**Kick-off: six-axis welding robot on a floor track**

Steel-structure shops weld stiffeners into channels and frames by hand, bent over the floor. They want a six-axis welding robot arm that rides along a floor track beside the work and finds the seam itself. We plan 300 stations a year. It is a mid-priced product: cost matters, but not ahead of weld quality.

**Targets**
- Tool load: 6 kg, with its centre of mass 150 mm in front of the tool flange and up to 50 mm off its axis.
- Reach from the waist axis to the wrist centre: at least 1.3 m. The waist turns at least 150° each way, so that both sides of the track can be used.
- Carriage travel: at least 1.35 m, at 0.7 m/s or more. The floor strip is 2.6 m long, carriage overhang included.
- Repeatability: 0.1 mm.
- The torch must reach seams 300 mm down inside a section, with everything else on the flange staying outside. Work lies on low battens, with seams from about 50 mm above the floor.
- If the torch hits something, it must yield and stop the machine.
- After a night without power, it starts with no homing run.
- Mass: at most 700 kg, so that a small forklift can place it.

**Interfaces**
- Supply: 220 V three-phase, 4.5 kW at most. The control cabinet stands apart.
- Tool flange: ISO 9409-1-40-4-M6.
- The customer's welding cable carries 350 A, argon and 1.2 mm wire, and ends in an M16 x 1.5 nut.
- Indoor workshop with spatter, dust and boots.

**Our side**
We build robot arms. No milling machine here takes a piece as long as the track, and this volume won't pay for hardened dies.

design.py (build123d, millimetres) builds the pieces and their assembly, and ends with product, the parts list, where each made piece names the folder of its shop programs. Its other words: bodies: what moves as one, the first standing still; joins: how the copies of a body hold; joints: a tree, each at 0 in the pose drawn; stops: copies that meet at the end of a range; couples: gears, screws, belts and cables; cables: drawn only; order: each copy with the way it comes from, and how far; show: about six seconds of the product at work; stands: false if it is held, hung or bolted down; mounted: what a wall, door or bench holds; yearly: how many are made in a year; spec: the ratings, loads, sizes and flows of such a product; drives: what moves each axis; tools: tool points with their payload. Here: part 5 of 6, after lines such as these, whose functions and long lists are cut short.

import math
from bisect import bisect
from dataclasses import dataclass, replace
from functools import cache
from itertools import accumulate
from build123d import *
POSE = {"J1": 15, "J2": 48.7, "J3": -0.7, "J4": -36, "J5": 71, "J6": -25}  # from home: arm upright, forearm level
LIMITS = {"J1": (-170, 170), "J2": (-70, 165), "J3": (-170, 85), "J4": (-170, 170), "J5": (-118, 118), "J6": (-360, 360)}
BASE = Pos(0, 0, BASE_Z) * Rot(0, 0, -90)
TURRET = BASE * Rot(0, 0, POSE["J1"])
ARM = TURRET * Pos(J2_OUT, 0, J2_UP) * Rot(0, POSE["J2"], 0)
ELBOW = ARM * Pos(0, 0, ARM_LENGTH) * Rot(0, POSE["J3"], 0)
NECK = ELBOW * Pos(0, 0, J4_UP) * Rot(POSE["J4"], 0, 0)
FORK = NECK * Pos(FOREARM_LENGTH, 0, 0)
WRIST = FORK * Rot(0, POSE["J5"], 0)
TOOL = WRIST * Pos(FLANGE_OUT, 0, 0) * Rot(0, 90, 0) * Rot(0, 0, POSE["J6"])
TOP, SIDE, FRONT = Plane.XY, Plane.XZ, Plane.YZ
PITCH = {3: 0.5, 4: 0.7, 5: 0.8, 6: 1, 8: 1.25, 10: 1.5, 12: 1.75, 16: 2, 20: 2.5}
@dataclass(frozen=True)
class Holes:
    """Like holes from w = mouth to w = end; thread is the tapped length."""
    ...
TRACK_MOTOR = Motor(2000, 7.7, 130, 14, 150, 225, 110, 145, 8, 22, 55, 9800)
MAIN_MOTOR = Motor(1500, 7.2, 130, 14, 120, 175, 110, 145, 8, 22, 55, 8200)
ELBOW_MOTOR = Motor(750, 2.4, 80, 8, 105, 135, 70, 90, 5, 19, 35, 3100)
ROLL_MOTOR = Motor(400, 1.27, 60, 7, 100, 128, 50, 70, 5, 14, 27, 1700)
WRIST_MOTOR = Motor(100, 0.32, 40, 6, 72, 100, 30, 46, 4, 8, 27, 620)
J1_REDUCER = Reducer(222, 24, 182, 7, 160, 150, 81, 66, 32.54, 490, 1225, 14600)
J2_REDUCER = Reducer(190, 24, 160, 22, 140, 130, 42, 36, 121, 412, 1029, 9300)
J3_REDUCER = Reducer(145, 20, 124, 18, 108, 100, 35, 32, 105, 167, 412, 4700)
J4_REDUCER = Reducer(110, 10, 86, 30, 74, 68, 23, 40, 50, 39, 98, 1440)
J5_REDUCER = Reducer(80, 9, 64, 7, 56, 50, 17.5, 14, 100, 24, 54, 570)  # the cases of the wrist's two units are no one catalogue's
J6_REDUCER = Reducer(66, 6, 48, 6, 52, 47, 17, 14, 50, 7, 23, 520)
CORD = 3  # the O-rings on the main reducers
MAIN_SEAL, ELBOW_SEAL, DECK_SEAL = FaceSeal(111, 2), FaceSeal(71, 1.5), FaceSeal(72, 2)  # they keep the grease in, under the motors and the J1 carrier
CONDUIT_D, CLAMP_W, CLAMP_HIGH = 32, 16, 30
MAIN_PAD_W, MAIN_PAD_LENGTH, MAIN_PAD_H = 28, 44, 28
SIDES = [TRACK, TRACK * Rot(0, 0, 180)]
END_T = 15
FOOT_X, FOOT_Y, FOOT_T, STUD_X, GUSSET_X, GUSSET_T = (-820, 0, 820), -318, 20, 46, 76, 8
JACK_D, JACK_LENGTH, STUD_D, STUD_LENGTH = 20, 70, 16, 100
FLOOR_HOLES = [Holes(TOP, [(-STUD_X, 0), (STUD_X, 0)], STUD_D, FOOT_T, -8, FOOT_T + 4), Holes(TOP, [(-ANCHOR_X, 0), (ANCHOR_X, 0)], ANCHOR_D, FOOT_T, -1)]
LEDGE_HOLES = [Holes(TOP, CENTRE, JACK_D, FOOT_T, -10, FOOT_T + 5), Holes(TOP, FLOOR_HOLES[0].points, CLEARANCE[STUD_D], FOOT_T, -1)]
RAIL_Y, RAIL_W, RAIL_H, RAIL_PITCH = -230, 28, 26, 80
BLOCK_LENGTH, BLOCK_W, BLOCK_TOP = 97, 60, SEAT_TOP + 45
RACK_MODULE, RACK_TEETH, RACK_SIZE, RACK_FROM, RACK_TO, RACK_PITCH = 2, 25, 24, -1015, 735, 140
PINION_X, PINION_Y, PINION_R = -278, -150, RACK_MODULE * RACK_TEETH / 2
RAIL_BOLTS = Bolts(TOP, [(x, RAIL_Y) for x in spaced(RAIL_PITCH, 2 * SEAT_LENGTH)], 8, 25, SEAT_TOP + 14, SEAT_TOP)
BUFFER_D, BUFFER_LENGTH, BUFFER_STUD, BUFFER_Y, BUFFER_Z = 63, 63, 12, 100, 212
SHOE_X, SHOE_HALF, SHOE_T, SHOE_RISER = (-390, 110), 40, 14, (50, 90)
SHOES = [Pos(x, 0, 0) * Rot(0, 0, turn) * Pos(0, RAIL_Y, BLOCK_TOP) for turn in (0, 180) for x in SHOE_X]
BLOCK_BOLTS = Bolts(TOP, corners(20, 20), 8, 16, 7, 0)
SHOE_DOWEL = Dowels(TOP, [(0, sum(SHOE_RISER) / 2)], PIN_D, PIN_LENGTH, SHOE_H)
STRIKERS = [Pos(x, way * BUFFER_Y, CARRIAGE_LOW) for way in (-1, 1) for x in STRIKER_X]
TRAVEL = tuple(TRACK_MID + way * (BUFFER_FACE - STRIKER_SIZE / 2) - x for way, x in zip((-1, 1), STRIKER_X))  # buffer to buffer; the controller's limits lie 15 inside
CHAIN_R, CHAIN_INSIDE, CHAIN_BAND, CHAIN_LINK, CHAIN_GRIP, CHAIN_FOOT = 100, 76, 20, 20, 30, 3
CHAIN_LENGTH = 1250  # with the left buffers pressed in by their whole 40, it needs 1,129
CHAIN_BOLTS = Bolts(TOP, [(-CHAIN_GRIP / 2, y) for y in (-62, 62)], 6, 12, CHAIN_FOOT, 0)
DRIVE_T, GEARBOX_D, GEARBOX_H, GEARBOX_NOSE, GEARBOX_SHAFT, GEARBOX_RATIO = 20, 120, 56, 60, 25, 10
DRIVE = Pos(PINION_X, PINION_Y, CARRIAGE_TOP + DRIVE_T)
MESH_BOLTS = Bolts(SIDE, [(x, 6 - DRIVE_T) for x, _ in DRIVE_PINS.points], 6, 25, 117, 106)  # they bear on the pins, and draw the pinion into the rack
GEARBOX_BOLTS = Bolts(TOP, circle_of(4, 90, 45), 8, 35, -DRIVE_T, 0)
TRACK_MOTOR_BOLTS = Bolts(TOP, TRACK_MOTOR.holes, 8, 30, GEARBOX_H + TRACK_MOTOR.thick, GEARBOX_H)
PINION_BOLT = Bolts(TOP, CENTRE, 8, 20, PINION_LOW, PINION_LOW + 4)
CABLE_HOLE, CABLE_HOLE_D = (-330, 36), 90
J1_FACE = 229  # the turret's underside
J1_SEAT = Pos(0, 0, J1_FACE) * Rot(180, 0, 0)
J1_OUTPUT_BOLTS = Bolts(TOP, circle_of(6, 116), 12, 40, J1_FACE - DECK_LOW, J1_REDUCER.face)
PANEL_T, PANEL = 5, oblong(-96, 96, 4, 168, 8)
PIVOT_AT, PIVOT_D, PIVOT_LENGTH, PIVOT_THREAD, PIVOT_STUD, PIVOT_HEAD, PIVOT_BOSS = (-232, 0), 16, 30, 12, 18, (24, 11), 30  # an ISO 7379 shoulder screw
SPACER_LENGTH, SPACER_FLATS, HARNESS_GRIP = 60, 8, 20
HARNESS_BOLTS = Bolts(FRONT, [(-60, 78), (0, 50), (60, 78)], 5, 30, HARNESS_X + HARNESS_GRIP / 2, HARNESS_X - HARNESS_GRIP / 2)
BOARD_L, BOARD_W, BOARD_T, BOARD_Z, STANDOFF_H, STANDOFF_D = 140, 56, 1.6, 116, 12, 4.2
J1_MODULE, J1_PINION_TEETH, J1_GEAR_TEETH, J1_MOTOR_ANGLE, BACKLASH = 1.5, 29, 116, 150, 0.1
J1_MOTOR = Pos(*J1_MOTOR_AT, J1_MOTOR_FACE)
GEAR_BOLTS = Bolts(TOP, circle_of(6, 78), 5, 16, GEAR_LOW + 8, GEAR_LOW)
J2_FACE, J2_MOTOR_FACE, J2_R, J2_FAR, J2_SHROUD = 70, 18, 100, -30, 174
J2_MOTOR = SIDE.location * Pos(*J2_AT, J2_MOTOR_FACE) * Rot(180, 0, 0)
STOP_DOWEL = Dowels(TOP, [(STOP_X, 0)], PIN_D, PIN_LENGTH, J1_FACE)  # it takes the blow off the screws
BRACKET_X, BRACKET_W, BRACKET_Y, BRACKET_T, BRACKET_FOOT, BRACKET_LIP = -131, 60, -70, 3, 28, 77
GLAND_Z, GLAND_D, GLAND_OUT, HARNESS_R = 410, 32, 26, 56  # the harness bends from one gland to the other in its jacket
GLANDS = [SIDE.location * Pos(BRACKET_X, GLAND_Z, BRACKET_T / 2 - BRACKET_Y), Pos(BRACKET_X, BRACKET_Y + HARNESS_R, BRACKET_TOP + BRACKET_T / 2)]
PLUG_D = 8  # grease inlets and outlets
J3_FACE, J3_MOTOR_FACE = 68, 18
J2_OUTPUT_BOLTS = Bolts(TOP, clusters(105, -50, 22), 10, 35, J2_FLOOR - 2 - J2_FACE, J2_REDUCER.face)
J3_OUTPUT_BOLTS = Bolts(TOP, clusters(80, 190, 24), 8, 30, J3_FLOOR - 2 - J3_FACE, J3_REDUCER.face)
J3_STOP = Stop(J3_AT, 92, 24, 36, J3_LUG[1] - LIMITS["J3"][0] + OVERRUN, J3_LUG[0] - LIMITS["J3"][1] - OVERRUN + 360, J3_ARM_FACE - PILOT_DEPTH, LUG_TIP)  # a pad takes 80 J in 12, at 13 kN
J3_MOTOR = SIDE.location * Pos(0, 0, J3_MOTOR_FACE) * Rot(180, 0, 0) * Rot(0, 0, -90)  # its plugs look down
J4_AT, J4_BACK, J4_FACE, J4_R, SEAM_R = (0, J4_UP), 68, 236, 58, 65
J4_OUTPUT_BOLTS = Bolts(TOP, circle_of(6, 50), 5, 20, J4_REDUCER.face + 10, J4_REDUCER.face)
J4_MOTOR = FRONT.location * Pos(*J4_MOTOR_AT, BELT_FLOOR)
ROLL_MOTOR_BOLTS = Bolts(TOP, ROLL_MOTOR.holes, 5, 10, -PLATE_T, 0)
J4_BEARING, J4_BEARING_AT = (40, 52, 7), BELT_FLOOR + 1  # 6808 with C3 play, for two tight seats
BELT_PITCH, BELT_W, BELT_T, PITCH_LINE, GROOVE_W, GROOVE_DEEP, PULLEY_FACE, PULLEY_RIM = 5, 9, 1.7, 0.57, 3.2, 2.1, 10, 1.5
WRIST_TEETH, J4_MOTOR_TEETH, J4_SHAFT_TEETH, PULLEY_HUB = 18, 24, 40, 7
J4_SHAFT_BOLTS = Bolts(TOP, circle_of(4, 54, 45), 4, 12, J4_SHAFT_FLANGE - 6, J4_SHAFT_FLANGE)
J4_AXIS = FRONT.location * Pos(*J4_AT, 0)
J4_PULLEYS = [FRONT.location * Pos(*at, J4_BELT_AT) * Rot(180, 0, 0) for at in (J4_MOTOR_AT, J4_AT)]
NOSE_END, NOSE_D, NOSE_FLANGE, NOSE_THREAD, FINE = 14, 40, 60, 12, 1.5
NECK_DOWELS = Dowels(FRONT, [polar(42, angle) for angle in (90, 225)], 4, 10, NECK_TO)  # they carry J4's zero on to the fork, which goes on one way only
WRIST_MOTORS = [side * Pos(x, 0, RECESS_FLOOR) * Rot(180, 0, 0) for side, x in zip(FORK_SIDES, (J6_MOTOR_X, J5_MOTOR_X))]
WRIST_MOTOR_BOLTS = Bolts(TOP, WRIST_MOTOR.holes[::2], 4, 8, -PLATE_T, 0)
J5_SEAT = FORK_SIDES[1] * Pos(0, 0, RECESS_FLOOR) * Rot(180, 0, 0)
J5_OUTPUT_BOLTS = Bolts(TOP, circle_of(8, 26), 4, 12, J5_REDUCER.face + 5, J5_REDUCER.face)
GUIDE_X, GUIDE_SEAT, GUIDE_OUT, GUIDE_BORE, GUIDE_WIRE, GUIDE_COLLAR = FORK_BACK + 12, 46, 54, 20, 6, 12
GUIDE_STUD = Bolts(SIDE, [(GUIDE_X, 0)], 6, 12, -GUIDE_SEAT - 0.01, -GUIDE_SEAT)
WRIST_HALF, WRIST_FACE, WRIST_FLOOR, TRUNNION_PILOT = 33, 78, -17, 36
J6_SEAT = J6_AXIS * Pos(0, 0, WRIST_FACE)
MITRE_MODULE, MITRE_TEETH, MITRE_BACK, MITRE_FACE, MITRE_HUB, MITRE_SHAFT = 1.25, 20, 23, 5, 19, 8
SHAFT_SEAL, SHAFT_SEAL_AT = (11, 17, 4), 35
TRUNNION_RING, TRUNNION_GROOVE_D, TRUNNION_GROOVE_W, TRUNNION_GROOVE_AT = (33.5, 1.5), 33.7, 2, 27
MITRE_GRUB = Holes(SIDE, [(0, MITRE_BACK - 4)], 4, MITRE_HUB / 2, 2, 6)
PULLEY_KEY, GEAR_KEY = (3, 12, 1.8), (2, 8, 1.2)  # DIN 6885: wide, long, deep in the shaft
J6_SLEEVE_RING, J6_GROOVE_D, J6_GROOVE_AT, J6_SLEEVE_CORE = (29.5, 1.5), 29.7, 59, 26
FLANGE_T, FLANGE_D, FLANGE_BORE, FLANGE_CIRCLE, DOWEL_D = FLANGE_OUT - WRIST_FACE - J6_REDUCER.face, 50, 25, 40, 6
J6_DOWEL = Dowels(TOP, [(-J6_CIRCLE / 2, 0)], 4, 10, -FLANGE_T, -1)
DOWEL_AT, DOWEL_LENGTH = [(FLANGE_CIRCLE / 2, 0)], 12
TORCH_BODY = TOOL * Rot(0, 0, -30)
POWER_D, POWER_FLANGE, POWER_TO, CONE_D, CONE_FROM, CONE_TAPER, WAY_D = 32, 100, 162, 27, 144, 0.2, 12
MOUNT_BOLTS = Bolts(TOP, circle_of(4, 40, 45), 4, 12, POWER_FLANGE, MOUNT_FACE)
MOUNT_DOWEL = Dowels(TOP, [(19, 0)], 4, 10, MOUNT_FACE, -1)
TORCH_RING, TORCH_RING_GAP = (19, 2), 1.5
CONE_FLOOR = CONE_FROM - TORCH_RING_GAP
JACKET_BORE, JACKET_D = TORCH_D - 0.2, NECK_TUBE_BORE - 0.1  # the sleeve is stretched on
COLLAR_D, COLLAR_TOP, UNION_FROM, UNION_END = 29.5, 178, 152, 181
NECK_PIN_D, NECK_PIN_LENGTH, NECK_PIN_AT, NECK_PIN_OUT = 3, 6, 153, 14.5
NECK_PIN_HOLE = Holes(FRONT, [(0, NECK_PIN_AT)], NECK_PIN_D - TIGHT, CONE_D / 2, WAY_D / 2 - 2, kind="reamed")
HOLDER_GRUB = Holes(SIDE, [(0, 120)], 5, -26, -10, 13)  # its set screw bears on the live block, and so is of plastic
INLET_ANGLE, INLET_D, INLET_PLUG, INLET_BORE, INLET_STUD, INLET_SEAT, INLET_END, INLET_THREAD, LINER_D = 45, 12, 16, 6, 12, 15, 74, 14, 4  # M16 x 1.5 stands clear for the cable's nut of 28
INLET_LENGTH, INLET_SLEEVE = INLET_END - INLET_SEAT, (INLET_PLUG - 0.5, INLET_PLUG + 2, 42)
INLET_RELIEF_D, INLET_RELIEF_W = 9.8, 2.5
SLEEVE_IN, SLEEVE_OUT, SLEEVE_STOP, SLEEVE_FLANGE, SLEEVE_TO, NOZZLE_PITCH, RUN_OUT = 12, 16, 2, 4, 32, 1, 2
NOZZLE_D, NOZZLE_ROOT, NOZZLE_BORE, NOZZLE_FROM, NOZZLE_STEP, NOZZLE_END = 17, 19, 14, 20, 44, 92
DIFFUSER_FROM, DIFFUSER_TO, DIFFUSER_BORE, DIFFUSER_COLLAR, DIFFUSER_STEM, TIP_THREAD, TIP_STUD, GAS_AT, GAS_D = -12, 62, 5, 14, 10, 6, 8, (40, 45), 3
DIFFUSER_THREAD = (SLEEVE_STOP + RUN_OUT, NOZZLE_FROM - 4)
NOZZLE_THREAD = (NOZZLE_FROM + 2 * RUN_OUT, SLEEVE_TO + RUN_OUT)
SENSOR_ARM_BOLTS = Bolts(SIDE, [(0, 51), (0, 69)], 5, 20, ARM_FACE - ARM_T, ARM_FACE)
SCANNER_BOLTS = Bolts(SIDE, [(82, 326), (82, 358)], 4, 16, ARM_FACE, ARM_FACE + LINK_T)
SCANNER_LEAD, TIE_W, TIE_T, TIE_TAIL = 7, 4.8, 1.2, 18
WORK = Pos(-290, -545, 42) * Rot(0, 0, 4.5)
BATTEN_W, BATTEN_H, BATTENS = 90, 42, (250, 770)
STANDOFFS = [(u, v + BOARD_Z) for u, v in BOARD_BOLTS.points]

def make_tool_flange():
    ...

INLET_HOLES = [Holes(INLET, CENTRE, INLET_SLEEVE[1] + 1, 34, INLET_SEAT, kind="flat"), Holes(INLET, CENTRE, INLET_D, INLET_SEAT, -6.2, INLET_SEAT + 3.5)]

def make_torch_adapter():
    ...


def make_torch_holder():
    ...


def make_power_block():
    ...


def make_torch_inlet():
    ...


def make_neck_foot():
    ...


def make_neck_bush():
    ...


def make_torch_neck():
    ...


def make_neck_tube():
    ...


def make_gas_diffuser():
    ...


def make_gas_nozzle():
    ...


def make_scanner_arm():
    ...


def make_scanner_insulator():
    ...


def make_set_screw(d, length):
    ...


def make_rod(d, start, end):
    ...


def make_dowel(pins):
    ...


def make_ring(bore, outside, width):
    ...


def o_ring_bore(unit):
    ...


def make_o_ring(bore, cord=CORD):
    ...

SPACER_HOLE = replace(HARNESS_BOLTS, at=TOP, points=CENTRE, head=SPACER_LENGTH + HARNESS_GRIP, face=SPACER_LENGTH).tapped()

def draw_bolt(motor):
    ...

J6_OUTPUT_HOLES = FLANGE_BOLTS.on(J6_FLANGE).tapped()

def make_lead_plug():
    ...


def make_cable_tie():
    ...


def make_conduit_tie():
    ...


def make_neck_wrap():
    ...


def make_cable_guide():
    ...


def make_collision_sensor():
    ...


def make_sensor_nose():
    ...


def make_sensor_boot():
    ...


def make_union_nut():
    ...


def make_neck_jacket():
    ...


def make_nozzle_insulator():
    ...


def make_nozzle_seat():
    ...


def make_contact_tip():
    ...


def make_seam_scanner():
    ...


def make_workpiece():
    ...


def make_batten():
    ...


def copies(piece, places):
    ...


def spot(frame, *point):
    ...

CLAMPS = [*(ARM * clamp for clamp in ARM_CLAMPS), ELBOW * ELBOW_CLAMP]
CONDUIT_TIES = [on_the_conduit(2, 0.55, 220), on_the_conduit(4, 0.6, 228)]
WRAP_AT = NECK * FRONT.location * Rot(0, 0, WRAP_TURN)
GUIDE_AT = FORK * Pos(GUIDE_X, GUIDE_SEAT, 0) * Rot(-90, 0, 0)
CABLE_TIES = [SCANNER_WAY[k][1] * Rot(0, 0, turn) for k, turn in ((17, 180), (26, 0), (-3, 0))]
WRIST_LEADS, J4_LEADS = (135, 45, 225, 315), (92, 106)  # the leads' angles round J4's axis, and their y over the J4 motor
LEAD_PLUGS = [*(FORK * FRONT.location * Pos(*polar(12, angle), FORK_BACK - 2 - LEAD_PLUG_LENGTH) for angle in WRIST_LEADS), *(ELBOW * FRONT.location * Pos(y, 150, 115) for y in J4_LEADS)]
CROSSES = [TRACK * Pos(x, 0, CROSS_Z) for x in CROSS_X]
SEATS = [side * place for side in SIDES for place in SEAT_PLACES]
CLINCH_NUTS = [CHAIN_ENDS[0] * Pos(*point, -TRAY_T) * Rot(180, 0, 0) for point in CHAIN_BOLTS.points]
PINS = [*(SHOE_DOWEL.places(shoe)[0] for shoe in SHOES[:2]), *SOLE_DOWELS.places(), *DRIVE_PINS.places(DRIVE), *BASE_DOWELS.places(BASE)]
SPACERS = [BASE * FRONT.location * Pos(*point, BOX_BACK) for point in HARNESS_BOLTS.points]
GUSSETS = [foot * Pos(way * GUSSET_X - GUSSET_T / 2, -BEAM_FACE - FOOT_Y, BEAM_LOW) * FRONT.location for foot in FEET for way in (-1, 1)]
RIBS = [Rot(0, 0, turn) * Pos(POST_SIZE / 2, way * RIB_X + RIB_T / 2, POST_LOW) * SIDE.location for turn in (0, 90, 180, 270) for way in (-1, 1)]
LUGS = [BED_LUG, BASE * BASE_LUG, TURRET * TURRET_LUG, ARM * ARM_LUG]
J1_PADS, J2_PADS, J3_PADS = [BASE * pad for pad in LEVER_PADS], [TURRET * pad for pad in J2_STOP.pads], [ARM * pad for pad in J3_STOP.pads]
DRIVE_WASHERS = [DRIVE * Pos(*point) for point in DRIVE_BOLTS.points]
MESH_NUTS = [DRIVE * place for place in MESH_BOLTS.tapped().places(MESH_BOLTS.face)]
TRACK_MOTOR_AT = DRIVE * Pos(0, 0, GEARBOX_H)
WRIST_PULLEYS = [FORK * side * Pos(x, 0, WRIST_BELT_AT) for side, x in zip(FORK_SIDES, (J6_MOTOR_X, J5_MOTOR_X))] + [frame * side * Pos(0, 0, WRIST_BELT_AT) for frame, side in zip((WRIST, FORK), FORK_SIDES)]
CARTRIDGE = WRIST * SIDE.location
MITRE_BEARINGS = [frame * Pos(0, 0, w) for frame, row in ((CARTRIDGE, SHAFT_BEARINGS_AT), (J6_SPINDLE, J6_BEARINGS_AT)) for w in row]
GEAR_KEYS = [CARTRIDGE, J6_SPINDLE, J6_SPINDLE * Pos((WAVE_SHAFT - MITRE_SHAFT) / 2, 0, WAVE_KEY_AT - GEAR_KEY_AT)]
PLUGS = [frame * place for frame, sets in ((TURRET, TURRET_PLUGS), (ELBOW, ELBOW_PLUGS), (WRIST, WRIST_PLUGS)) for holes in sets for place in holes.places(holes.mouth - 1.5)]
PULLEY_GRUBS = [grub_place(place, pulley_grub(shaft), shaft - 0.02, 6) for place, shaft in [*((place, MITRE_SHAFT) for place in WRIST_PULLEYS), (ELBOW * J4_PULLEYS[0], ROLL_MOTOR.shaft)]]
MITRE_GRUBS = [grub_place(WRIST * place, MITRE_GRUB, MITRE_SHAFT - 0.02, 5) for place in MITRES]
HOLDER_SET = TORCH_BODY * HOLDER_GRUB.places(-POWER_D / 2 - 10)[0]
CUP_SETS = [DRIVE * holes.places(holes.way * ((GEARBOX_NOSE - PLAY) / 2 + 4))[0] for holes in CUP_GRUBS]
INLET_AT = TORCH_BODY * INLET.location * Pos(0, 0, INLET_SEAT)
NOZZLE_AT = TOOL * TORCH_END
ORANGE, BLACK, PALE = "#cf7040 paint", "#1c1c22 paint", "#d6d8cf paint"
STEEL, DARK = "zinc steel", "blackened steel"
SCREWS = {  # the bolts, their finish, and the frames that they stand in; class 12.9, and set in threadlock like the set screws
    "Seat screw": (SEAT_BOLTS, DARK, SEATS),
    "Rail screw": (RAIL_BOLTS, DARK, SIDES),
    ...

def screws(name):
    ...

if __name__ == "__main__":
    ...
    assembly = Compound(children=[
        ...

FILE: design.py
        TOOL * make_tool_flange(),  # Tool flange-1
        J6_DOWEL.places(TOOL)[0] * make_dowel(J6_DOWEL),  # J6 dowel-1
        TOOL * Pos(*DOWEL_AT[0], -DOWEL_LENGTH / 2) * make_rod(DOWEL_D, 0, DOWEL_LENGTH),  # Flange dowel-1
        TOOL * make_torch_adapter(),  # Torch adapter-1
        TOOL * make_collision_sensor(),  # Collision sensor-1
        TORCH_BODY * make_sensor_nose(),  # Sensor nose-1
        TOOL * make_sensor_boot(),  # Sensor boot-1
        MOUNT_DOWEL.places(TORCH_BODY)[0] * make_dowel(MOUNT_DOWEL),  # Power block dowel-1
        TORCH_BODY * make_torch_holder(),  # Torch holder-1
        TORCH_BODY * make_power_block(),  # Power block-1
        INLET_AT * make_torch_inlet(),  # Torch inlet-1
        INLET_AT * Pos(0, 0, 1) * make_ring(*INLET_SLEEVE),  # Inlet sleeve-1
        TORCH_BODY * make_neck_foot(),  # Neck foot-1
        TORCH_BODY * NECK_PIN_HOLE.places(NECK_PIN_OUT - NECK_PIN_LENGTH)[0] * make_rod(NECK_PIN_D, 0, NECK_PIN_LENGTH),  # Neck pin-1
        TOOL * make_union_nut(),  # Union nut-1
        TOOL * make_torch_neck(),  # Torch neck-1
        TOOL * make_neck_jacket(),  # Neck jacket-1
        TOOL * make_neck_bush(),  # Neck bush-1
        TOOL * make_neck_tube(),  # Neck tube-1
        TOOL * Pos(0, 0, CONE_FLOOR + TORCH_RING_GAP / 2) * make_o_ring(*TORCH_RING),  # Torch O-ring-1
        HOLDER_SET * make_set_screw(HOLDER_GRUB.d, 10),  # Torch set screw-1
        NOZZLE_AT * make_gas_diffuser(),  # Gas diffuser-1
        NOZZLE_AT * Pos(0, 0, DIFFUSER_TO) * make_contact_tip(),  # Contact tip-1
        NOZZLE_AT * make_nozzle_insulator(),  # Nozzle insulator-1
        NOZZLE_AT * make_nozzle_seat(),  # Nozzle seat-1
        NOZZLE_AT * make_gas_nozzle(),  # Gas nozzle-1
        TOOL * SIDE.location * make_scanner_arm(),  # Scanner arm-1
        TOOL * SIDE.location * make_scanner_insulator(),  # Scanner insulator-1
        TOOL * make_seam_scanner(),  # Seam scanner-1
        *copies(make_cable_tie(), CABLE_TIES),  # Cable tie
        *copies(make_conduit_tie(), CONDUIT_TIES),  # Conduit tie
        WRAP_AT * make_neck_wrap(),  # Neck wrap-1
        GUIDE_AT * make_cable_guide(),  # Cable guide-1
        *copies(make_lead_plug(), LEAD_PLUGS),  # Lead plug
        WORK * make_workpiece(),  # Workpiece-1
        *copies(make_batten(), [WORK * Pos(0, -at, 0) for at in BATTENS]),  # Batten
        *screws("Seat screw"),  # Seat screw
        *screws("Rail screw"),  # Rail screw
        *screws("Rack screw"),  # Rack screw
        *screws("Zero block screw"),  # Zero block screw
        *screws("Lug screw"),  # Lug screw
        *screws("Track cover screw"),  # Track cover screw
        *screws("Cam screw"),  # Cam screw
        *screws("Block screw"),  # Block screw
        *screws("Shoe screw"),  # Shoe screw
        *screws("Striker screw"),  # Striker screw
        *screws("Chain screw"),  # Chain screw
        *screws("Dog screw"),  # Dog screw
        *screws("Battery box screw"),  # Battery box screw
        *screws("Drive plate screw"),  # Drive plate screw
        *screws("Mesh screw"),  # Mesh screw
        *screws("Gearbox screw"),  # Gearbox screw
        *screws("Track motor screw"),  # Track motor screw
        *screws("Pinion screw"),  # Pinion screw
        *screws("Pedestal screw"),  # Pedestal screw
        *screws("Base screw"),  # Base screw
        *screws("Earth screw"),  # Earth screw
        *screws("Panel screw"),  # Panel screw
        *screws("Connector screw"),  # Connector screw
        *screws("Signal connector screw"),  # Signal connector screw
        *screws("Harness clamp screw"),  # Harness clamp screw
        *screws("Board screw"),  # Board screw
        *screws("J1 buffer screw"),  # J1 buffer screw
        *screws("J1 output screw"),  # J1 output screw
        *screws("J1 case screw"),  # J1 case screw
        *screws("Centre gear screw"),  # Centre gear screw
        *screws("Main motor screw"),  # Main motor screw
        *screws("Stop screw"),  # Stop screw
        *screws("Bracket screw"),  # Bracket screw
        *screws("Junction screw"),  # Junction screw
        *screws("J2 case screw"),  # J2 case screw
        *screws("J2 buffer screw"),  # J2 buffer screw
        *screws("J2 draw screw"),  # J2 draw screw
        *screws("J2 output screw"),  # J2 output screw
        *screws("J3 output screw"),  # J3 output screw
        *screws("Clamp screw"),  # Clamp screw
        *screws("J3 case screw"),  # J3 case screw
        *screws("J3 buffer screw"),  # J3 buffer screw
        *screws("J3 motor screw"),  # J3 motor screw
        *screws("J3 draw screw"),  # J3 draw screw
        *screws("J4 case screw"),  # J4 case screw
        *screws("J4 shaft screw"),  # J4 shaft screw
        *screws("J4 pulley screw"),  # J4 pulley screw
        *screws("J4 motor screw"),  # J4 motor screw
        *screws("J4 plate screw"),  # J4 plate screw
        *screws("Elbow cover screw"),  # Elbow cover screw
        *screws("Nose screw"),  # Nose screw
        *screws("J4 output screw"),  # J4 output screw
        *screws("Neck screw"),  # Neck screw
        *screws("Wrist motor screw"),  # Wrist motor screw
        *screws("Wrist plate screw"),  # Wrist plate screw
        *screws("Side cover screw"),  # Side cover screw
        *screws("J5 case screw"),  # J5 case screw
        *screws("J5 output screw"),  # J5 output screw
        *screws("Trunnion screw"),  # Trunnion screw
        *screws("J6 sleeve screw"),  # J6 sleeve screw
        *screws("J6 case screw"),  # J6 case screw
        *screws("Flange screw"),  # Flange screw
        *screws("Adapter screw"),  # Adapter screw
        *screws("Sensor screw"),  # Sensor screw
        *screws("Power block screw"),  # Power block screw
        *screws("Scanner arm screw"),  # Scanner arm screw
        *screws("Scanner screw"),  # Scanner screw
    ])


# ---------------------------------------------------------------- the product
def named(name, *numbers):
    return [f"{name}-{k}" for k in numbers or (1,)]


def one(*names):
    return [f"{name}-1" for name in names]


def every(name, places):
    return named(name, *range(1, len(places) + 1))


def screwed(*names, frame=None):
    """The copies of these screws, in all their frames or in one."""
    return [f"{name}-{k * len(bolts.points) + j + 1}" for name in names for bolts, _, frames in [SCREWS[name]] for k in range(len(frames)) if frame in (None, k) for j in range(len(bolts.points))]


def lug(k):
    return [f"{name}-{k}" for name in ("Earth lug", "Lug washer", "Lug screw")]


def toward(frame, *way):
    return tuple((Vector(spot(frame, *way)) - frame.position).normalized())


X, Y, Z, BACK, NEAR, DOWN = (1, 0, 0), (0, 1, 0), (0, 0, 1), (-1, 0, 0), (0, -1, 0), (0, 0, -1)


def put(what, frame=Pos(), way=Z, travel=50):
    return {"put": one(what) if isinstance(what, str) and what[0] != "@" else [what] if isinstance(what, str) else what, "from": toward(frame, *way), "travel": travel}


def drive_in(name, frame=None):
    bolts, _, frames = SCREWS[name]
    return put(screwed(name, frame=frame), frames[frame or 0] * bolts.at.location, (0, 0, bolts.way), bolts.length + 2)


def key_in(name):
    """Screws that come in from the side, and are turned with an angled key."""
    bolts, _, (frame,) = SCREWS[name]
    at = frame * bolts.at.location
    moves = [((0, 0, bolts.way * (bolts.length + 2)), (u, v, 0)) for u, v in bolts.points]
    return [{"put": [copy], "path": [tuple(Vector(spot(at, *move)) - at.position) for move in path]} for copy, path in zip(screwed(name), moves)]


def group(name, *steps):
    return {"group": name, "steps": list(steps)}


def made(material, finish, **more):
    return {"material": material, "finish": finish, **more}


def bought(name, finish, grams, *holes, **more):
    return {"bought": name, "finish": finish, "grams": grams, **({"threads": [thread for each in holes for thread in each.threads()]} if holes else {}), **more}


def thread(male, d, start, end, pitch=None):
    return {"male": male, "d": d, "pitch": pitch or PITCH[d], "from": (0, 0, start), "to": (0, 0, end)}


def servo(name, motor, tapped=None):
    title = f"AC servo motor 220 V {motor.watts} W {motor.torque} Nm, {'tapped ' * bool(tapped)}flange {motor.flange}, with shaft seal, 24 V brake and absolute encoder"
    flange = [Holes(TOP, tapped.points, tapped.d, 0, motor.thick, motor.thick)] if tapped else []
    return {f"{name} stator": bought(title, "#202026 paint", round(0.85 * motor.grams), *flange), f"{name} rotor": bought(title, "steel", round(0.15 * motor.grams), *[draw_bolt(motor).tapped()] * (motor.shaft > 14))}


def reducer(title, unit, *parts):
    return {name: bought(f"{title} {unit.ratio}:1, {unit.rated} Nm, with its output bearing and oil seal", finish, round(share * unit.grams), *holes) for name, finish, share, *holes in parts}


S235, CAST_AL, BAR_AL, IRON, GEAR_STEEL = "mild steel S235", "aluminium A356", "aluminium 6061-T6", "ductile iron", "case-hardening steel 16MnCr5"
MADE = {
    **{name: made(S235, PALE) for name in ("Beam", "Cross member", "End plate", "Rail seat", "Cable tray", "Foot", "Gusset", "Floor plate", "Track cover", "Limit cam", "Shoe", "Carriage", "Limit dog", "Zero pointer", "Pedestal sole", "Pedestal post", "Pedestal rib", "Pedestal cap")},
    **{name: made(CAST_AL, ORANGE) for name in ("Lower arm", "Elbow", "Neck", "Fork", "Side cover", "Wrist housing")},  # the foundry ages them to T6
    **{name: made(BAR_AL, "aluminium") for name in ("J4 motor pulley", "J4 pulley rim", "J4 shaft pulley", "Wrist pulley", "Wrist pulley rim", "Pinion guard", "Conduit nose", "J4 cable tube", "Torch adapter", "Scanner arm")},
    **{name: made("steel C45", DARK) for name in ("J1 cable tube", "J4 shaft", "Trunnion", "Mitre shaft", "Tool flange")},
    "Drive plate": made(S235, DARK),
    "Base": made(IRON, BLACK),
    "Turret": made(IRON, ORANGE),
    "Connector plate": made(S235, BLACK),
    "Battery board": made("FR4", "green plastic"),
    "Centre gear": made(GEAR_STEEL, "steel"),
    "J1 pinion": made(GEAR_STEEL, "steel"),
    "Stop block": made("steel C45", ORANGE),
    "Conduit bracket": made(S235, ORANGE),
    "Elbow cover": made(S235, ORANGE),
    "J4 motor plate": made(S235, STEEL),
    "Wrist motor plate": made(S235, STEEL),
    "Cover gasket": made("rubber NBR", "black rubber"),
    "Torch holder": made("phenolic laminate", "#26262a plastic"),
    "Power block": made("brass C360", "brass"),
    "Torch neck": made("copper", "copper"),
    "Gas diffuser": made("copper", "copper"),
    "Torch inlet": made("copper", "copper"),
    "Gas nozzle": made("copper", "chrome"),
    "Scanner insulator": made("phenolic laminate", "#b5601e plastic"),
    "Neck foot": made("brass C360", "brass"),
    "J6 sleeve": made(BAR_AL, "aluminium"),
    "J6 shaft": made("steel C45", DARK),
    "Striker": made(S235, PALE),
    "Short track cover": made(S235, PALE),
    "Zero block": made(S235, PALE),
    "Stop lever": made(S235, BLACK),
    "Neck tube": made(S235, DARK),
    "Neck bush": made("phenolic laminate", "#26262a plastic"),
}
GUIDE, RACK_SET, GEARBOX = "profile rail guide, size 30, with two blocks", f"rack and pinion set, module {RACK_MODULE}, {RACK_TEETH} teeth, hardened and ground, drilled to order", f"planetary gearbox {GEARBOX_RATIO}:1, size 120, with long output nose"
SENSOR, SEAT_UNIT = "torch collision sensor 24 V, 7 degrees and 4 mm, with insulated flange and a contact that opens within 1 mm", f"nozzle seat M{SLEEVE_IN}x1 to M{SLEEVE_OUT}x1, brass on a mica-glass insulator for 400 C"
BOUGHT = {
    **{name: {"bought": f"ISO4762 M{bolts.d}x{bolts.length}", "finish": finish} for name, (bolts, finish, _) in SCREWS.items()},
    "Jack screw": {"bought": f"ISO4762 M{JACK_D}x{JACK_LENGTH}", "finish": DARK},
    "Jack nut": {"bought": f"ISO4032 M{JACK_D}", "finish": DARK},
    "Stud": {"bought": f"ROD M{STUD_D}x{STUD_LENGTH}", "finish": DARK},
    "Stud nut": {"bought": f"ISO4032 M{STUD_D}", "finish": DARK},
    "Mesh nut": {"bought": f"ISO4032 M{MESH_BOLTS.d}", "finish": DARK},
    "Pinion set screw": {"bought": "ISO4026 M6x8"},
    "Torch set screw": bought(f"insulating set screw M{HOLDER_GRUB.d} x 10 of glass-filled nylon", "black plastic", 0.25, material="PA6-GF30", threads=[thread(True, HOLDER_GRUB.d, 0, -10)]),
    "Guard set screw": {"bought": "ISO4026 M3x4"},
    "Drive plate washer": {"bought": "ISO7089 M10", "finish": DARK},
    "Pulley set screw": {"bought": "ISO4026 M3x6"},
    "Mitre set screw": {"bought": "ISO4026 M4x5"},
    "Grease plug": {"bought": f"ISO4026 M{PLUG_D}x8", "finish": ORANGE},
    "Flange dowel": {"bought": f"ISO2338 {DOWEL_D}x{DOWEL_LENGTH}"},
    **{name: {"bought": f"ISO2338 {pins.d}x{pins.length}"} for name, pins in (("Mounting dowel", SHOE_DOWEL), ("Stop dowel", STOP_DOWEL), ("Neck dowel", NECK_DOWELS), ("J6 dowel", J6_DOWEL), ("Power block dowel", MOUNT_DOWEL))},
    "Lever screw": bought(f"shoulder screw {PIVOT_D} x {PIVOT_LENGTH} with M{PIVOT_THREAD} thread, to ISO 7379", DARK, 95, threads=[thread(True, PIVOT_THREAD, 0, -PIVOT_STUD)]),
    "Neck pin": {"bought": f"ISO2338 {NECK_PIN_D}x{NECK_PIN_LENGTH}"},
    "Tray nut": {"bought": f"CLINCH M{CHAIN_BOLTS.d}"},
    "Seat grout": bought("steel-filled epoxy bedding compound", "#55585c plastic", 380, material="epoxy resin"),
    "Drag chain end": bought(f"end link with strain relief of a closed drag chain {CHAIN_INSIDE} x 25, R{CHAIN_R}, {CHAIN_LENGTH} long", "black plastic", 190),
    "Track battery box": bought("encoder battery box with lithium cell 3.6 V, size AA, and its lead", "black plastic", 45),
    "Standoff": {"bought": f"STANDOFF M3x{STANDOFF_H}"},
    **{f"J{k} O-ring": {"bought": f"ORING {o_ring_bore(unit)}x{CORD}", "material": "rubber NBR"} for k, unit in enumerate((J1_REDUCER, J2_REDUCER, J3_REDUCER), 1)},
    **{f"{name} O-ring": {"bought": f"ORING {seal.bore}x{seal.cord}", "material": "rubber NBR"} for name, seal in (("Deck", DECK_SEAL), ("Main motor", MAIN_SEAL), ("J3 motor", ELBOW_SEAL))},
    "Torch O-ring": {"bought": "ORING {}x{}".format(*TORCH_RING), "material": "rubber FKM"},
    **{f"{name} O-ring": {"bought": "ORING {}x{}".format(*sizes), "material": "rubber NBR"} for name, sizes in (("Trunnion", TRUNNION_RING), ("J6 sleeve", J6_SLEEVE_RING))},
    "Mitre shim": bought("shim ring 8 x 11 x 1", "steel", 0.35),
    "Earth lug": bought("crimp lug M6 for the earth wire", "zinc steel", 4, material="copper"),
    "Lug washer": bought("toothed lock washer M6, DIN 6798", STEEL, 0.35),
    "Harness clamp": bought("split cable clamp block with rubber inserts for five cables", "black plastic", 150),
    "Harness spacer": bought(f"hexagon spacer M{HARNESS_BOLTS.d} x {SPACER_LENGTH}, male and female", STEEL, 24, threads=[thread(True, HARNESS_BOLTS.d, 0, -PANEL_T), *SPACER_HOLE.threads()]),
    **{f"Mitre bearing {side}": bought("ball bearing 698-2RS C3, 8 x 19 x 6", "steel", grams) for side, grams in (("inner", 2), ("outer", 5))},
    **{f"J4 bearing {side}": bought("ball bearing 6808-2RS C3, 40 x 52 x 7", "steel", 17) for side in ("inner", "outer")},
    **{f"Cheek bearing {side}": bought("ball bearing 6810-2RS, 50 x 65 x 7", "steel", 26) for side in ("inner", "outer")},
    "J1 lip seal": bought("rotary shaft seal 50 x 65 x 8", "black rubber", 20, material="rubber NBR"),

    "Mitre lip seal": bought("rotary shaft seal {} x {} x {}".format(*SHAFT_SEAL), "black rubber", 1, material="rubber NBR"),
    "Shaft key": bought("parallel key {0} x {0} x {1}, as on the motors' shafts".format(*PULLEY_KEY), "steel", 1),
    "Gear key": bought("parallel key {0} x {0} x {1}".format(*GEAR_KEY), "steel", 0.25),
    "Mitre gear": bought(f"mitre gear, module {MITRE_MODULE}, {MITRE_TEETH} teeth, hardened", "steel", 26, MITRE_GRUB),
    **{f"{name} belt": bought(f"timing belt HTD {length}-5M-{BELT_W}", "black rubber", round(length / 28), material="rubber CR") for name, length in (("J4", 375), ("J5", 310), ("J6", 400))},
    "Rail": bought(GUIDE, "steel", 10000),
    "Rail block": bought(GUIDE, "steel", 880, BLOCK_BOLTS.tapped()),
    "Rack": bought(RACK_SET, DARK, 7100),  # rack and pinion are drawn to their pitch lines
    "Rack pinion": bought(RACK_SET, DARK, 360),
    "Track gearbox case": bought(GEARBOX, "aluminium", 4200, GEARBOX_BOLTS.tapped(), TRACK_MOTOR_BOLTS.tapped()),
    "Track gearbox output": bought(GEARBOX, "steel", 1100, PINION_BOLT.tapped()),
    "Track gearbox input": bought(GEARBOX, "steel", 500),
    "End buffer": bought(f"cellular polyurethane buffer {BUFFER_D} x {BUFFER_LENGTH} with M{BUFFER_STUD} stud", "black plastic", 200, threads=[thread(True, BUFFER_STUD, 0, 1 - END_T)]),
    **{name: bought(f"polyurethane stop pad {MAIN_PAD_W} x {MAIN_PAD_LENGTH}, 60 Shore D, with a steel bush", finish, 45) for name, finish in (("J1 buffer", BLACK), ("J2 buffer", ORANGE))},
    "J3 buffer": bought(f"polyurethane stop pad {J3_STOP.wide} x {J3_STOP.long}, 60 Shore D, with a steel bush", ORANGE, 30),
    **servo("Track", TRACK_MOTOR), **servo("Main", MAIN_MOTOR), **servo("J3", ELBOW_MOTOR), **servo("J4", ROLL_MOTOR, ROLL_MOTOR_BOLTS), **servo("Wrist", WRIST_MOTOR, WRIST_MOTOR_BOLTS),
    **reducer("hollow cycloidal reducer, size 50C,", J1_REDUCER, ("J1 reducer case", "steel", 0.4), ("J1 reducer carrier", "steel", 0.54, J1_OUTPUT_BOLTS.tapped()), ("J1 reducer input", "steel", 0.06, GEAR_BOLTS.tapped())),
    **reducer("cycloidal reducer, size 40E,", J2_REDUCER, ("J2 reducer case", ORANGE, 0.36), ("J2 reducer output", "steel", 0.61, J2_OUTPUT_BOLTS.tapped()), ("J2 input gear", "steel", 0.03)),
    **reducer("cycloidal reducer, size 20E,", J3_REDUCER, ("J3 reducer case", ORANGE, 0.36), ("J3 reducer output", "steel", 0.6, J3_OUTPUT_BOLTS.tapped()), ("J3 input gear", "steel", 0.04)),
    **reducer("hollow strain wave reducer, size 25,", J4_REDUCER, ("J4 reducer case", "steel", 0.4), ("J4 reducer output", "steel", 0.42, J4_OUTPUT_BOLTS.tapped()), ("J4 reducer input", "steel", 0.18, J4_SHAFT_BOLTS.tapped())),
    **reducer("strain wave reducer, size 17,", J5_REDUCER, ("J5 reducer case", "steel", 0.5), ("J5 reducer output", "steel", 0.465, J5_OUTPUT_BOLTS.tapped()), ("J5 reducer input", "steel", 0.035)),
    **reducer("strain wave reducer, size 14,", J6_REDUCER, ("J6 reducer case", ORANGE, 0.61), ("J6 reducer output", "steel", 0.365, J6_OUTPUT_HOLES), ("J6 reducer input", "steel", 0.025)),
    "Connector": bought("heavy-duty connector 10 B, 42 poles 10 A 250 V, housing with its latched hood", "#55585c paint", 330),
    "Signal connector": bought("heavy-duty connector 6 B, 50 poles 4 A 50 V, housing with its latched hood", "#55585c paint", 270),
    "Conduit clamp": bought(f"conduit clamp {CONDUIT_D}", "stainless steel", 70),
    "Twin clamp": bought(f"conduit clamp {CONDUIT_D}, with a screwed clip for two cables of {SCANNER_LEAD}", "stainless steel", 88),
    "Cable guide": bought(f"cable guide eye {GUIDE_BORE} on a stem, with M{GUIDE_STUD.d} stud", "stainless steel", 29, threads=[thread(True, GUIDE_STUD.d, 0, -GUIDE_STUD.length)]),
    "Neck wrap": bought("clear adhesive tape, four turns", "clear", 9, material="PVC"),
    "Carriage grommet": bought(f"cable grommet {CABLE_HOLE_D}", "black rubber", 25, material="rubber EPDM"),
    "Turret grommet": bought("oval cable grommet 118 x 62", "black rubber", 13, material="rubber EPDM"),
    "Conduit gland": bought(f"conduit gland M{GLAND_D}x1.5", "black plastic", 30, threads=[thread(True, GLAND_D, 0, -12, FINE)]),
    "Gland nut": bought(f"gland lock nut M{GLAND_D}x1.5", "black plastic", 6, threads=[thread(False, GLAND_D, -BRACKET_T, -BRACKET_T - 6, FINE)]),
    "Conduit junction": bought(f"harness connector with conduit entries of {CONDUIT_D} and 20, and a side gland for two cables", "black plastic", 60),
    **{name: bought(f"cable tie {TIE_W}", "white plastic", 1, material="PA6") for name in ("Cable tie", "Conduit tie")},
    "Lead plug": bought("round inline plug and socket, 6 poles 5 A 250 V, keyed for its lead", "black plastic", 7),
    "Conduit elbow": bought(f"conduit elbow M{NOSE_D}x1.5 for conduit {CONDUIT_D}, with swivel nut, and a side outlet with a sealing insert for four leads", "#34343c plastic", 70, threads=[thread(False, NOSE_D, NOSE_END + NOSE_THREAD, NOSE_END, FINE)]),
    "Collision sensor": bought(SENSOR, "aluminium", 520, SENSOR_ARM_BOLTS.tapped()),
    "Sensor nose": bought(SENSOR, "steel", 125, MOUNT_BOLTS.tapped()),
    "Sensor boot": bought(SENSOR, "black rubber", 5, material="rubber NBR"),
    "Union nut": bought(f"torch neck nut M{POWER_D}x1.5, brass in an insulating grip", "#26262a plastic", 45, threads=[thread(False, POWER_D, UNION_FROM, POWER_TO + 3, FINE)]),
    "Inlet sleeve": bought("silicone insulating sleeve {} x {}".format(*INLET_SLEEVE), "#18181c plastic", 3, material="silicone"),
    "Nozzle insulator": bought(SEAT_UNIT, "#26262a plastic", 6, threads=[thread(False, SLEEVE_IN, SLEEVE_STOP + 2 * RUN_OUT, DIFFUSER_THREAD[1] + 0.5, NOZZLE_PITCH)]),
    "Nozzle seat": bought(SEAT_UNIT, "brass", 22, threads=[thread(True, SLEEVE_OUT, NOZZLE_FROM + RUN_OUT, SLEEVE_TO, NOZZLE_PITCH)]),
    "Neck jacket": bought(f"silicone-glass insulating sleeve {JACKET_BORE} x {JACKET_D}, 4 kV, for 250 C", "#18181c plastic", 35, material="silicone"),
    "Contact tip": bought("contact tip M6 for 1.2 wire", "copper", 9, threads=[thread(True, TIP_THREAD, 0, -TIP_STUD)]),
    "Seam scanner": bought("laser seam sensor 24 V 6 W, with screw-locked M12 plugs", "#2a48b8 paint", 380, SCANNER_BOLTS.tapped()),
    "Workpiece": bought("steel channel with stiffeners, to be welded", "#5a524c paint", 52000, prop=True),
    "Batten": bought("timber batten", "pine", 900, prop=True),
}
PLANNED = {  # the threads that the machines cut
    "Floor plate": replace(FLOOR_HOLES[0], thread=FOOT_T).threads(),
    "Foot": replace(LEDGE_HOLES[0], thread=FOOT_T).threads(),
    "Conduit nose": [thread(True, NOSE_D, NOSE_END, NOSE_END + NOSE_THREAD, FINE)],
    "Power block": [thread(True, POWER_D, UNION_FROM - 3, POWER_TO, FINE), *INLET_HOLES[1].threads()],
    "Torch inlet": [thread(True, INLET_D, -INLET_RELIEF_W, -INLET_STUD), thread(True, INLET_PLUG, INLET_LENGTH - INLET_THREAD, INLET_LENGTH, FINE)],
    "Gas diffuser": [thread(True, SLEEVE_IN, *DIFFUSER_THREAD, NOZZLE_PITCH)],
    "Gas nozzle": [thread(False, SLEEVE_OUT, *NOZZLE_THREAD, NOZZLE_PITCH)],
}

BODIES = {
    "track": one("Beam"),
    "carriage": [
        *every("Rail block", SHOES), *every("Shoe", SHOES), *every("Pedestal rib", RIBS), *one("Connector", "Signal connector"), *every("Standoff", STANDOFFS),
        *every("Striker", STRIKERS), *every("Mounting dowel", PINS), *named("Drag chain end", 2), *screwed("Chain screw", frame=1), *screwed("Striker screw", "Mesh screw", "Signal connector screw", "Harness clamp screw"),
        *one("Carriage", "Carriage grommet", "Limit dog", "Zero pointer", "Drive plate", "Pinion guard", "Track gearbox case", "Track stator", "Pedestal sole", "Pedestal post", "Pedestal cap", "Base", "Connector plate", "Battery board", "J1 cable tube", "J1 reducer carrier"),
        *one("Harness clamp", "Deck O-ring", "Track battery box", "Stop lever", "Lever screw"), *every("Harness spacer", SPACERS), *every("J1 buffer", J1_PADS), *screwed("Battery box screw", "J1 buffer screw"),
        *lug(2), *every("Drive plate washer", DRIVE_WASHERS), *every("Mesh nut", MESH_NUTS), *every("Guard set screw", CUP_SETS),
        *screwed("Block screw", "Shoe screw", "Dog screw", "Drive plate screw", "Gearbox screw", "Track motor screw", "Pedestal screw", "Base screw", "Earth screw", "Panel screw", "Connector screw", "Board screw", "J1 output screw"),
    ],
    "track pinion": one("Rack pinion", "Track gearbox output", "Pinion screw"),
    "track rotor": one("Track rotor", "Track gearbox input"),
    "turret": [
        *one("Turret", "Turret grommet", "J1 reducer case", "J1 O-ring", "J1 lip seal", "Stop block", "Stop dowel", "Conduit bracket", "Conduit junction", "Conduit tie", "J2 reducer case", "J2 O-ring"), *lug(3),
        *named("Main stator", 1, 2), *named("Main motor O-ring", 1, 2), *named("J2 buffer", 1, 2), *named("Grease plug", 1, 2, 3, 4), *every("Conduit gland", GLANDS), *every("Gland nut", GLANDS),
        *screwed("J1 case screw", "Main motor screw", "Stop screw", "Bracket screw", "Junction screw", "J2 case screw", "J2 buffer screw"),
    ],
    "J1 input": one("J1 reducer input", "Centre gear") + screwed("Centre gear screw"),
    "J1 rotor": one("Main rotor", "J1 pinion", "Pinion set screw"),
    "J2 rotor": named("Main rotor", 2) + one("J2 input gear", "J2 draw screw"),
    "lower arm": [
        *one("Lower arm", "J2 reducer output", "J3 reducer output", "Conduit clamp", "Twin clamp"), *named("Clamp screw", 1, 2), *named("J3 buffer", 1, 2), *lug(4),
        *named("Conduit tie", 2), *named("Cable tie", 1, 2), *screwed("J2 output screw", "J3 output screw", "J3 buffer screw"),
    ],
    "elbow": [
        *one("Elbow", "J3 reducer case", "J3 O-ring", "J3 stator", "J3 motor O-ring", "J4 stator", "J4 motor plate", "J4 belt", "J4 bearing outer", "J4 reducer case", "Elbow cover", "Conduit nose", "Conduit elbow", "J4 cable tube"),
        *named("Conduit clamp", 2), *named("Clamp screw", 3), *named("Grease plug", 5, 6), *named("Lead plug", 5, 6),
        *screwed("J3 case screw", "J3 motor screw", "J4 case screw", "J4 motor screw", "J4 plate screw", "Elbow cover screw", "Nose screw"),
    ],
    "J3 rotor": one("J3 rotor", "J3 input gear", "J3 draw screw"),
    "J4 input": one("J4 reducer input", "J4 shaft", "J4 bearing inner", "J4 shaft pulley") + screwed("J4 shaft screw", "J4 pulley screw"),
    "J4 rotor": one("J4 rotor", "J4 motor pulley", "J4 pulley rim") + named("Pulley set screw", 5),
    "forearm": [
        *one("Neck", "J4 reducer output", "Fork", "J5 belt", "J6 belt", "J5 reducer case", "Cheek bearing outer", "Neck wrap", "Cable guide"), *every("Lead plug", WRIST_LEADS), *named("Neck dowel", 1, 2),
        *(copy for name in ("Cover gasket", "Side cover", "Wrist stator", "Wrist motor plate") for copy in named(name, 1, 2)),
        *screwed("J4 output screw", "Neck screw", "Wrist motor screw", "Wrist plate screw", "Side cover screw", "J5 case screw"),
    ],
    "J6 rotor": one("Wrist rotor", "Wrist pulley", "Wrist pulley rim", "Pulley set screw"),
    "J5 rotor": [f"{name}-2" for name in ("Wrist rotor", "Wrist pulley", "Wrist pulley rim", "Pulley set screw")],
    "J5 input": ["J5 reducer input-1", "Wrist pulley-4", "Pulley set screw-4"],
    "wrist": [
        *one("Wrist housing", "J5 reducer output", "Cheek bearing inner", "Trunnion", "Trunnion O-ring", "Mitre lip seal", "J6 sleeve", "J6 sleeve O-ring", "J6 reducer case"),
        *every("Mitre bearing outer", MITRE_BEARINGS), *named("Grease plug", 7, 8), *screwed("J5 output screw", "Trunnion screw", "J6 sleeve screw", "J6 case screw"),
    ],
    "mitre shaft": [*one("Mitre shaft", "Shaft key", "Gear key", "Mitre shim", "Mitre gear", "Mitre set screw"), *named("Mitre bearing inner", 1, 2), "Wrist pulley-3", "Pulley set screw-3"],
    "J6 input": [*one("J6 reducer input", "J6 shaft"), *named("Gear key", 2, 3), *named("Mitre bearing inner", 3, 4), "Mitre shim-2", "Mitre gear-2", "Mitre set screw-2"],
    "tool": [
        *one("J6 reducer output", "Tool flange", "J6 dowel", "Flange dowel", "Torch adapter", "Collision sensor", "Torch holder", "Power block", "Torch inlet", "Torch neck", "Neck jacket", "Neck bush", "Neck tube", "Torch O-ring", "Gas diffuser", "Contact tip"),
        *one("Sensor nose", "Sensor boot", "Power block dowel", "Inlet sleeve", "Neck foot", "Neck pin", "Union nut", "Torch set screw", "Nozzle insulator", "Nozzle seat", "Gas nozzle", "Scanner arm", "Scanner insulator", "Seam scanner"),
        *screwed("Flange screw", "Adapter screw", "Sensor screw", "Power block screw", "Scanner arm screw", "Scanner screw"), *named("Cable tie", 3),
    ],
}


def hinge(name, on, moves, frame, way, point=(0, 0, 0)):
    limits = {"range": [limit - POSE[name] for limit in LIMITS[name]]} if name in LIMITS else {}
    return {"name": name, "type": "hinge", "on": on, "moves": moves, "at": spot(frame, *point), "axis": toward(frame, *way), **limits}


def spindle(name, on, frame, way=Z, point=(0, 0, 0)):
    return hinge(name, on, name, frame, way, point)


JOINTS = [
    {"name": "track", "type": "slide", "on": "track", "moves": "carriage", "at": (0, 0, BLOCK_TOP), "axis": X, "range": TRAVEL},
    hinge("J1", "carriage", "turret", BASE * J1_SEAT, DOWN, (0, 0, 30)),
    hinge("J2", "turret", "lower arm", ARM, Y, (0, -J2_FACE, 0)),
    hinge("J3", "lower arm", "elbow", ELBOW, Y, (0, -J3_FACE, 0)),
    hinge("J4", "elbow", "forearm", NECK, X, (J4_FACE, 0, 0)),
    hinge("J5", "forearm", "wrist", FORK, Y),
    hinge("J6", "wrist", "tool", TOOL, Z, (0, 0, -20)),
    spindle("track pinion", "carriage", DRIVE, Z, (0, 0, -40)),
    spindle("track rotor", "carriage", TRACK_MOTOR_AT),
    spindle("J1 input", "turret", TURRET, Z, (0, 0, J1_FACE)),
    spindle("J1 rotor", "turret", TURRET * J1_MOTOR),
    spindle("J2 rotor", "turret", TURRET * J2_MOTOR),
    spindle("J3 rotor", "elbow", ELBOW * J3_MOTOR),
    spindle("J4 input", "elbow", ELBOW * J4_AXIS, Z, (0, 0, J4_BEARING_AT + 3)),
    spindle("J4 rotor", "elbow", ELBOW * J4_MOTOR),
    spindle("J5 input", "forearm", FORK * J5_SEAT, DOWN),
    spindle("J5 rotor", "forearm", FORK * WRIST_MOTORS[1], DOWN),
    spindle("J6 input", "wrist", WRIST * J6_SEAT),
    spindle("mitre shaft", "wrist", CARTRIDGE, Z, (0, 0, WRIST_HALF)),
    spindle("J6 rotor", "forearm", FORK * WRIST_MOTORS[0], DOWN),
]


def unit_couple(follows, drive, ratio, *between):
    return {"follows": follows, "drive": drive, "ratio": ratio, "between": one(*between), "unit": True}


COUPLES = [
    unit_couple("track pinion", "track", -180 / (math.pi * PINION_R), "Rack pinion", "Rack"),
    unit_couple("track rotor", "track pinion", GEARBOX_RATIO, "Track gearbox input", "Track gearbox output"),
    unit_couple("J1 input", "J1", J1_REDUCER.ratio, "J1 reducer input", "J1 reducer carrier"),
    {"follows": "J1 rotor", "drive": "J1 input", "ratio": -J1_GEAR_TEETH / J1_PINION_TEETH, "between": one("J1 pinion", "Centre gear")},
    unit_couple("J2 rotor", "J2", J2_REDUCER.ratio, "J2 input gear", "J2 reducer output"),
    unit_couple("J3 rotor", "J3", -J3_REDUCER.ratio, "J3 input gear", "J3 reducer output"),
    unit_couple("J4 input", "J4", -J4_REDUCER.ratio, "J4 reducer input", "J4 reducer output"),
    {"follows": "J4 rotor", "drive": "J4 input", "between": one("J4 motor pulley", "J4 shaft pulley"), "belt": "J4 belt-1"},
    unit_couple("J5 input", "J5", -J5_REDUCER.ratio, "J5 reducer input", "J5 reducer output"),
    {"follows": "J5 rotor", "drive": "J5 input", "between": named("Wrist pulley", 2, 4), "belt": "J5 belt-1"},
    unit_couple("J6 input", "J6", -J6_REDUCER.ratio, "J6 reducer input", "J6 reducer output"),
    {"follows": "mitre shaft", "drive": "J6 input", "ratio": -1, "between": named("Mitre gear", 1, 2)},
    {"follows": "J6 rotor", "drive": "mitre shaft", "between": named("Wrist pulley", 1, 3), "belt": "J6 belt-1"},  # J5 also turns the mitre shaft; the controller takes that fiftieth out of J6
]


def drive(joint, stator, rotor, motor, unit, before=1, rpm=3000, **more):
    """Rated and peak are the lesser of what motor and reducer give, at 75% efficiency."""
    ratio = unit.ratio * before
    gives = 0.75 * motor.torque * ratio
    return {"joint": joint, "by": [stator, rotor], "rated": round(min(unit.rated, gives), 1), "peak": round(min(unit.peak, 3 * gives)), "speed": int(6 * rpm / ratio), "brake": True, **more}


THRUST = round(0.95 * TRACK_MOTOR.torque * GEARBOX_RATIO / PINION_R * 1000, -2)
DRIVES = [
    {"joint": "track", "by": one("Track stator", "Track rotor"), "rated": THRUST, "peak": 2 * THRUST, "speed": int(3000 / 60 / GEARBOX_RATIO * math.tau * PINION_R), "brake": True},
    drive("J1", "Main stator-1", "Main rotor-1", MAIN_MOTOR, J1_REDUCER, J1_GEAR_TEETH / J1_PINION_TEETH),
    drive("J2", "Main stator-2", "Main rotor-2", MAIN_MOTOR, J2_REDUCER),
    drive("J3", "J3 stator-1", "J3 rotor-1", ELBOW_MOTOR, J3_REDUCER, rpm=4500),
    drive("J4", "J4 stator-1", "J4 rotor-1", ROLL_MOTOR, J4_REDUCER, J4_SHAFT_TEETH / J4_MOTOR_TEETH, 5000),
    drive("J5", "Wrist stator-2", "Wrist rotor-2", WRIST_MOTOR, J5_REDUCER, rpm=6000),
    drive("J6", "Wrist stator-1", "Wrist rotor-1", WRIST_MOTOR, J6_REDUCER, rpm=4600, **{"with": "J5"}),
]

JOINS = [  # the welds are MAG fillets; the pedestal is stress-relieved before it is faced, and the bed before its seats go on
    *([f"{name}-{k}", f"Beam-{beam}", "weld"] for beam in (1, 2) for name, numbers in (("Cross member", (1, 2, 3)), ("End plate", (1, 2)), ("Foot", range(3 * beam - 2, 3 * beam + 1))) for k in numbers),
    *([f"Gusset-{k + 1}", other, "weld"] for k in range(len(GUSSETS)) for other in (f"Foot-{k // 2 + 1}", f"Beam-{k // 6 + 1}")),
    *(["Cable tray-1", cross, "weld"] for cross in every("Cross member", CROSSES)),
    *([part, end, "weld"] for part in [*one("Pedestal post"), *every("Pedestal rib", RIBS)] for end in one("Pedestal sole", "Pedestal cap")),
    *([standoff, "Connector plate-1", "press"] for standoff in every("Standoff", STANDOFFS)),
    *([nut, "Cable tray-1", "press"] for nut in every("Tray nut", CLINCH_NUTS)),
    *([f"Seat grout-{k + 1}", other, "glue"] for k in range(len(SEATS)) for other in (f"Rail seat-{k + 1}", f"Beam-{k // 2 + 1}")),
    *([f"Mitre bearing {side}-{k}", f"{seat}-1", "press"] for numbers, *seats in (((1, 2), "Mitre shaft", "Trunnion"), ((3, 4), "J6 shaft", "J6 sleeve")) for k in numbers for side, seat in zip(("inner", "outer"), seats)),
    *([pin, seat, "press"] for pin, seat in zip(every("Mounting dowel", PINS), [*named("Shoe", 1, 2), *one("Carriage") * 4, *one("Pedestal cap") * 2])),
    *([*one(*pair), "press"] for pair in (
        ("Carriage grommet", "Carriage"), ("Turret grommet", "Turret"), ("J1 cable tube", "Base"), ("J1 lip seal", "Turret"), ("J4 bearing outer", "Elbow"), ("J4 bearing inner", "J4 shaft"), ("J4 cable tube", "Conduit nose"), ("Cheek bearing outer", "Fork"),
        ("Cheek bearing inner", "Trunnion"), ("Flange dowel", "Tool flange"), ("J4 pulley rim", "J4 motor pulley"), ("Neck jacket", "Torch neck"), ("Inlet sleeve", "Torch inlet"),
        ("Mitre lip seal", "Trunnion"), ("Stop dowel", "Stop block"), ("J6 dowel", "Tool flange"), ("Power block dowel", "Power block"), ("Neck pin", "Neck foot"),
    )),
    *([f"Wrist pulley rim-{k}", f"Wrist pulley-{k}", "press"] for k in (1, 2)),
    *([pin, "Neck-1", "press"] for pin in named("Neck dowel", 1, 2)),
    *([*one(end, "Torch neck"), "solder"] for end in ("Neck foot", "Gas diffuser")),  # silver-brazed with a torch, in a jig that sets the pin to the bend
    *([*one("Neck bush", other), "glue"] for other in ("Neck foot", "Neck tube")),  # hot-cured epoxy
    [*one("Neck wrap", "Neck"), "glue"],  # by its own adhesive
    *(["Workpiece-1", batten, "rests"] for batten in every("Batten", BATTENS)),
]


def pulley_on(k, pulley=None, rim=None):
    """A motor's pulley has its rim pressed on first, while its hub stands on the anvil."""
    place, pulley = [*WRIST_PULLEYS, ELBOW * J4_PULLEYS[0]][k - 1], pulley or f"Wrist pulley-{k}"
    steps = [group(f"pulley {k}", put([pulley]), put([rim], place, Z, 10)), put(f"@pulley {k}", place, Z, 25)] if rim else [put([pulley], place, Z, 25)]
    return [*steps, put(named("Pulley set screw", k), PULLEY_GRUBS[k - 1], Z, 10)]


def clamp_on(k, copy):
    return [put([copy], CLAMPS[k - 1], Z, 70), drive_in("Clamp screw", k - 1)]


def lug_on(k, travel=50):
    return [*(put([copy], LUGS[k - 1], Z, travel) for copy in lug(k)[:2]), drive_in("Lug screw", k - 1)]


def bearing_in(k, way, travel):
    return put([f"Mitre bearing {side}-{k}" for side in ("inner", "outer")], MITRE_BEARINGS[k - 1], way, travel)


def mitre_gear_on(k):
    frame = GEAR_KEYS[k - 1]
    return [put(named("Mitre shim", k), frame, DOWN, 20), put(named("Gear key", k), frame, X, 10), put(named("Mitre gear", k), frame, DOWN, 20), put(named("Mitre set screw", k), MITRE_GRUBS[k - 1], Z, 10)]


def plugs_in(*numbers):
    return [put(named("Grease plug", k), PLUGS[k - 1], Z, 12) for k in numbers]


def rail_screws():
    """The blocks are pushed along for the screws that lie under them."""
    places = [place for side in SIDES for place in RAIL_BOLTS.places(side)]
    covered = [copy for copy, place in zip(screwed("Rail screw"), places) if any(abs(place.position.X - x) < BLOCK_LENGTH / 2 + RAIL_BOLTS.d for x in SHOE_X)]
    aside = {block: (2 * RAIL_PITCH, 0, 0) for block in every("Rail block", SHOES)}
    return [put([copy for copy in screwed("Rail screw") if copy not in covered], travel=30), {**put(covered, travel=30), "aside": aside}]


def belt_on(name):
    """The belt is endless: it is slipped over the pulleys while the motor's plate is slid in"""
    return {"put": one(name), "in_place": "wound"}


def axis_drive(name, frame, motor, stator, rotor, seal):
    return [group(f"{name} motor", put([stator, rotor]), put(f"{name} input gear", frame, DOWN, motor.reach), drive_in(f"{name} draw screw")), put([seal], frame, Z, 40), put(f"@{name} motor", frame, Z, 130)]
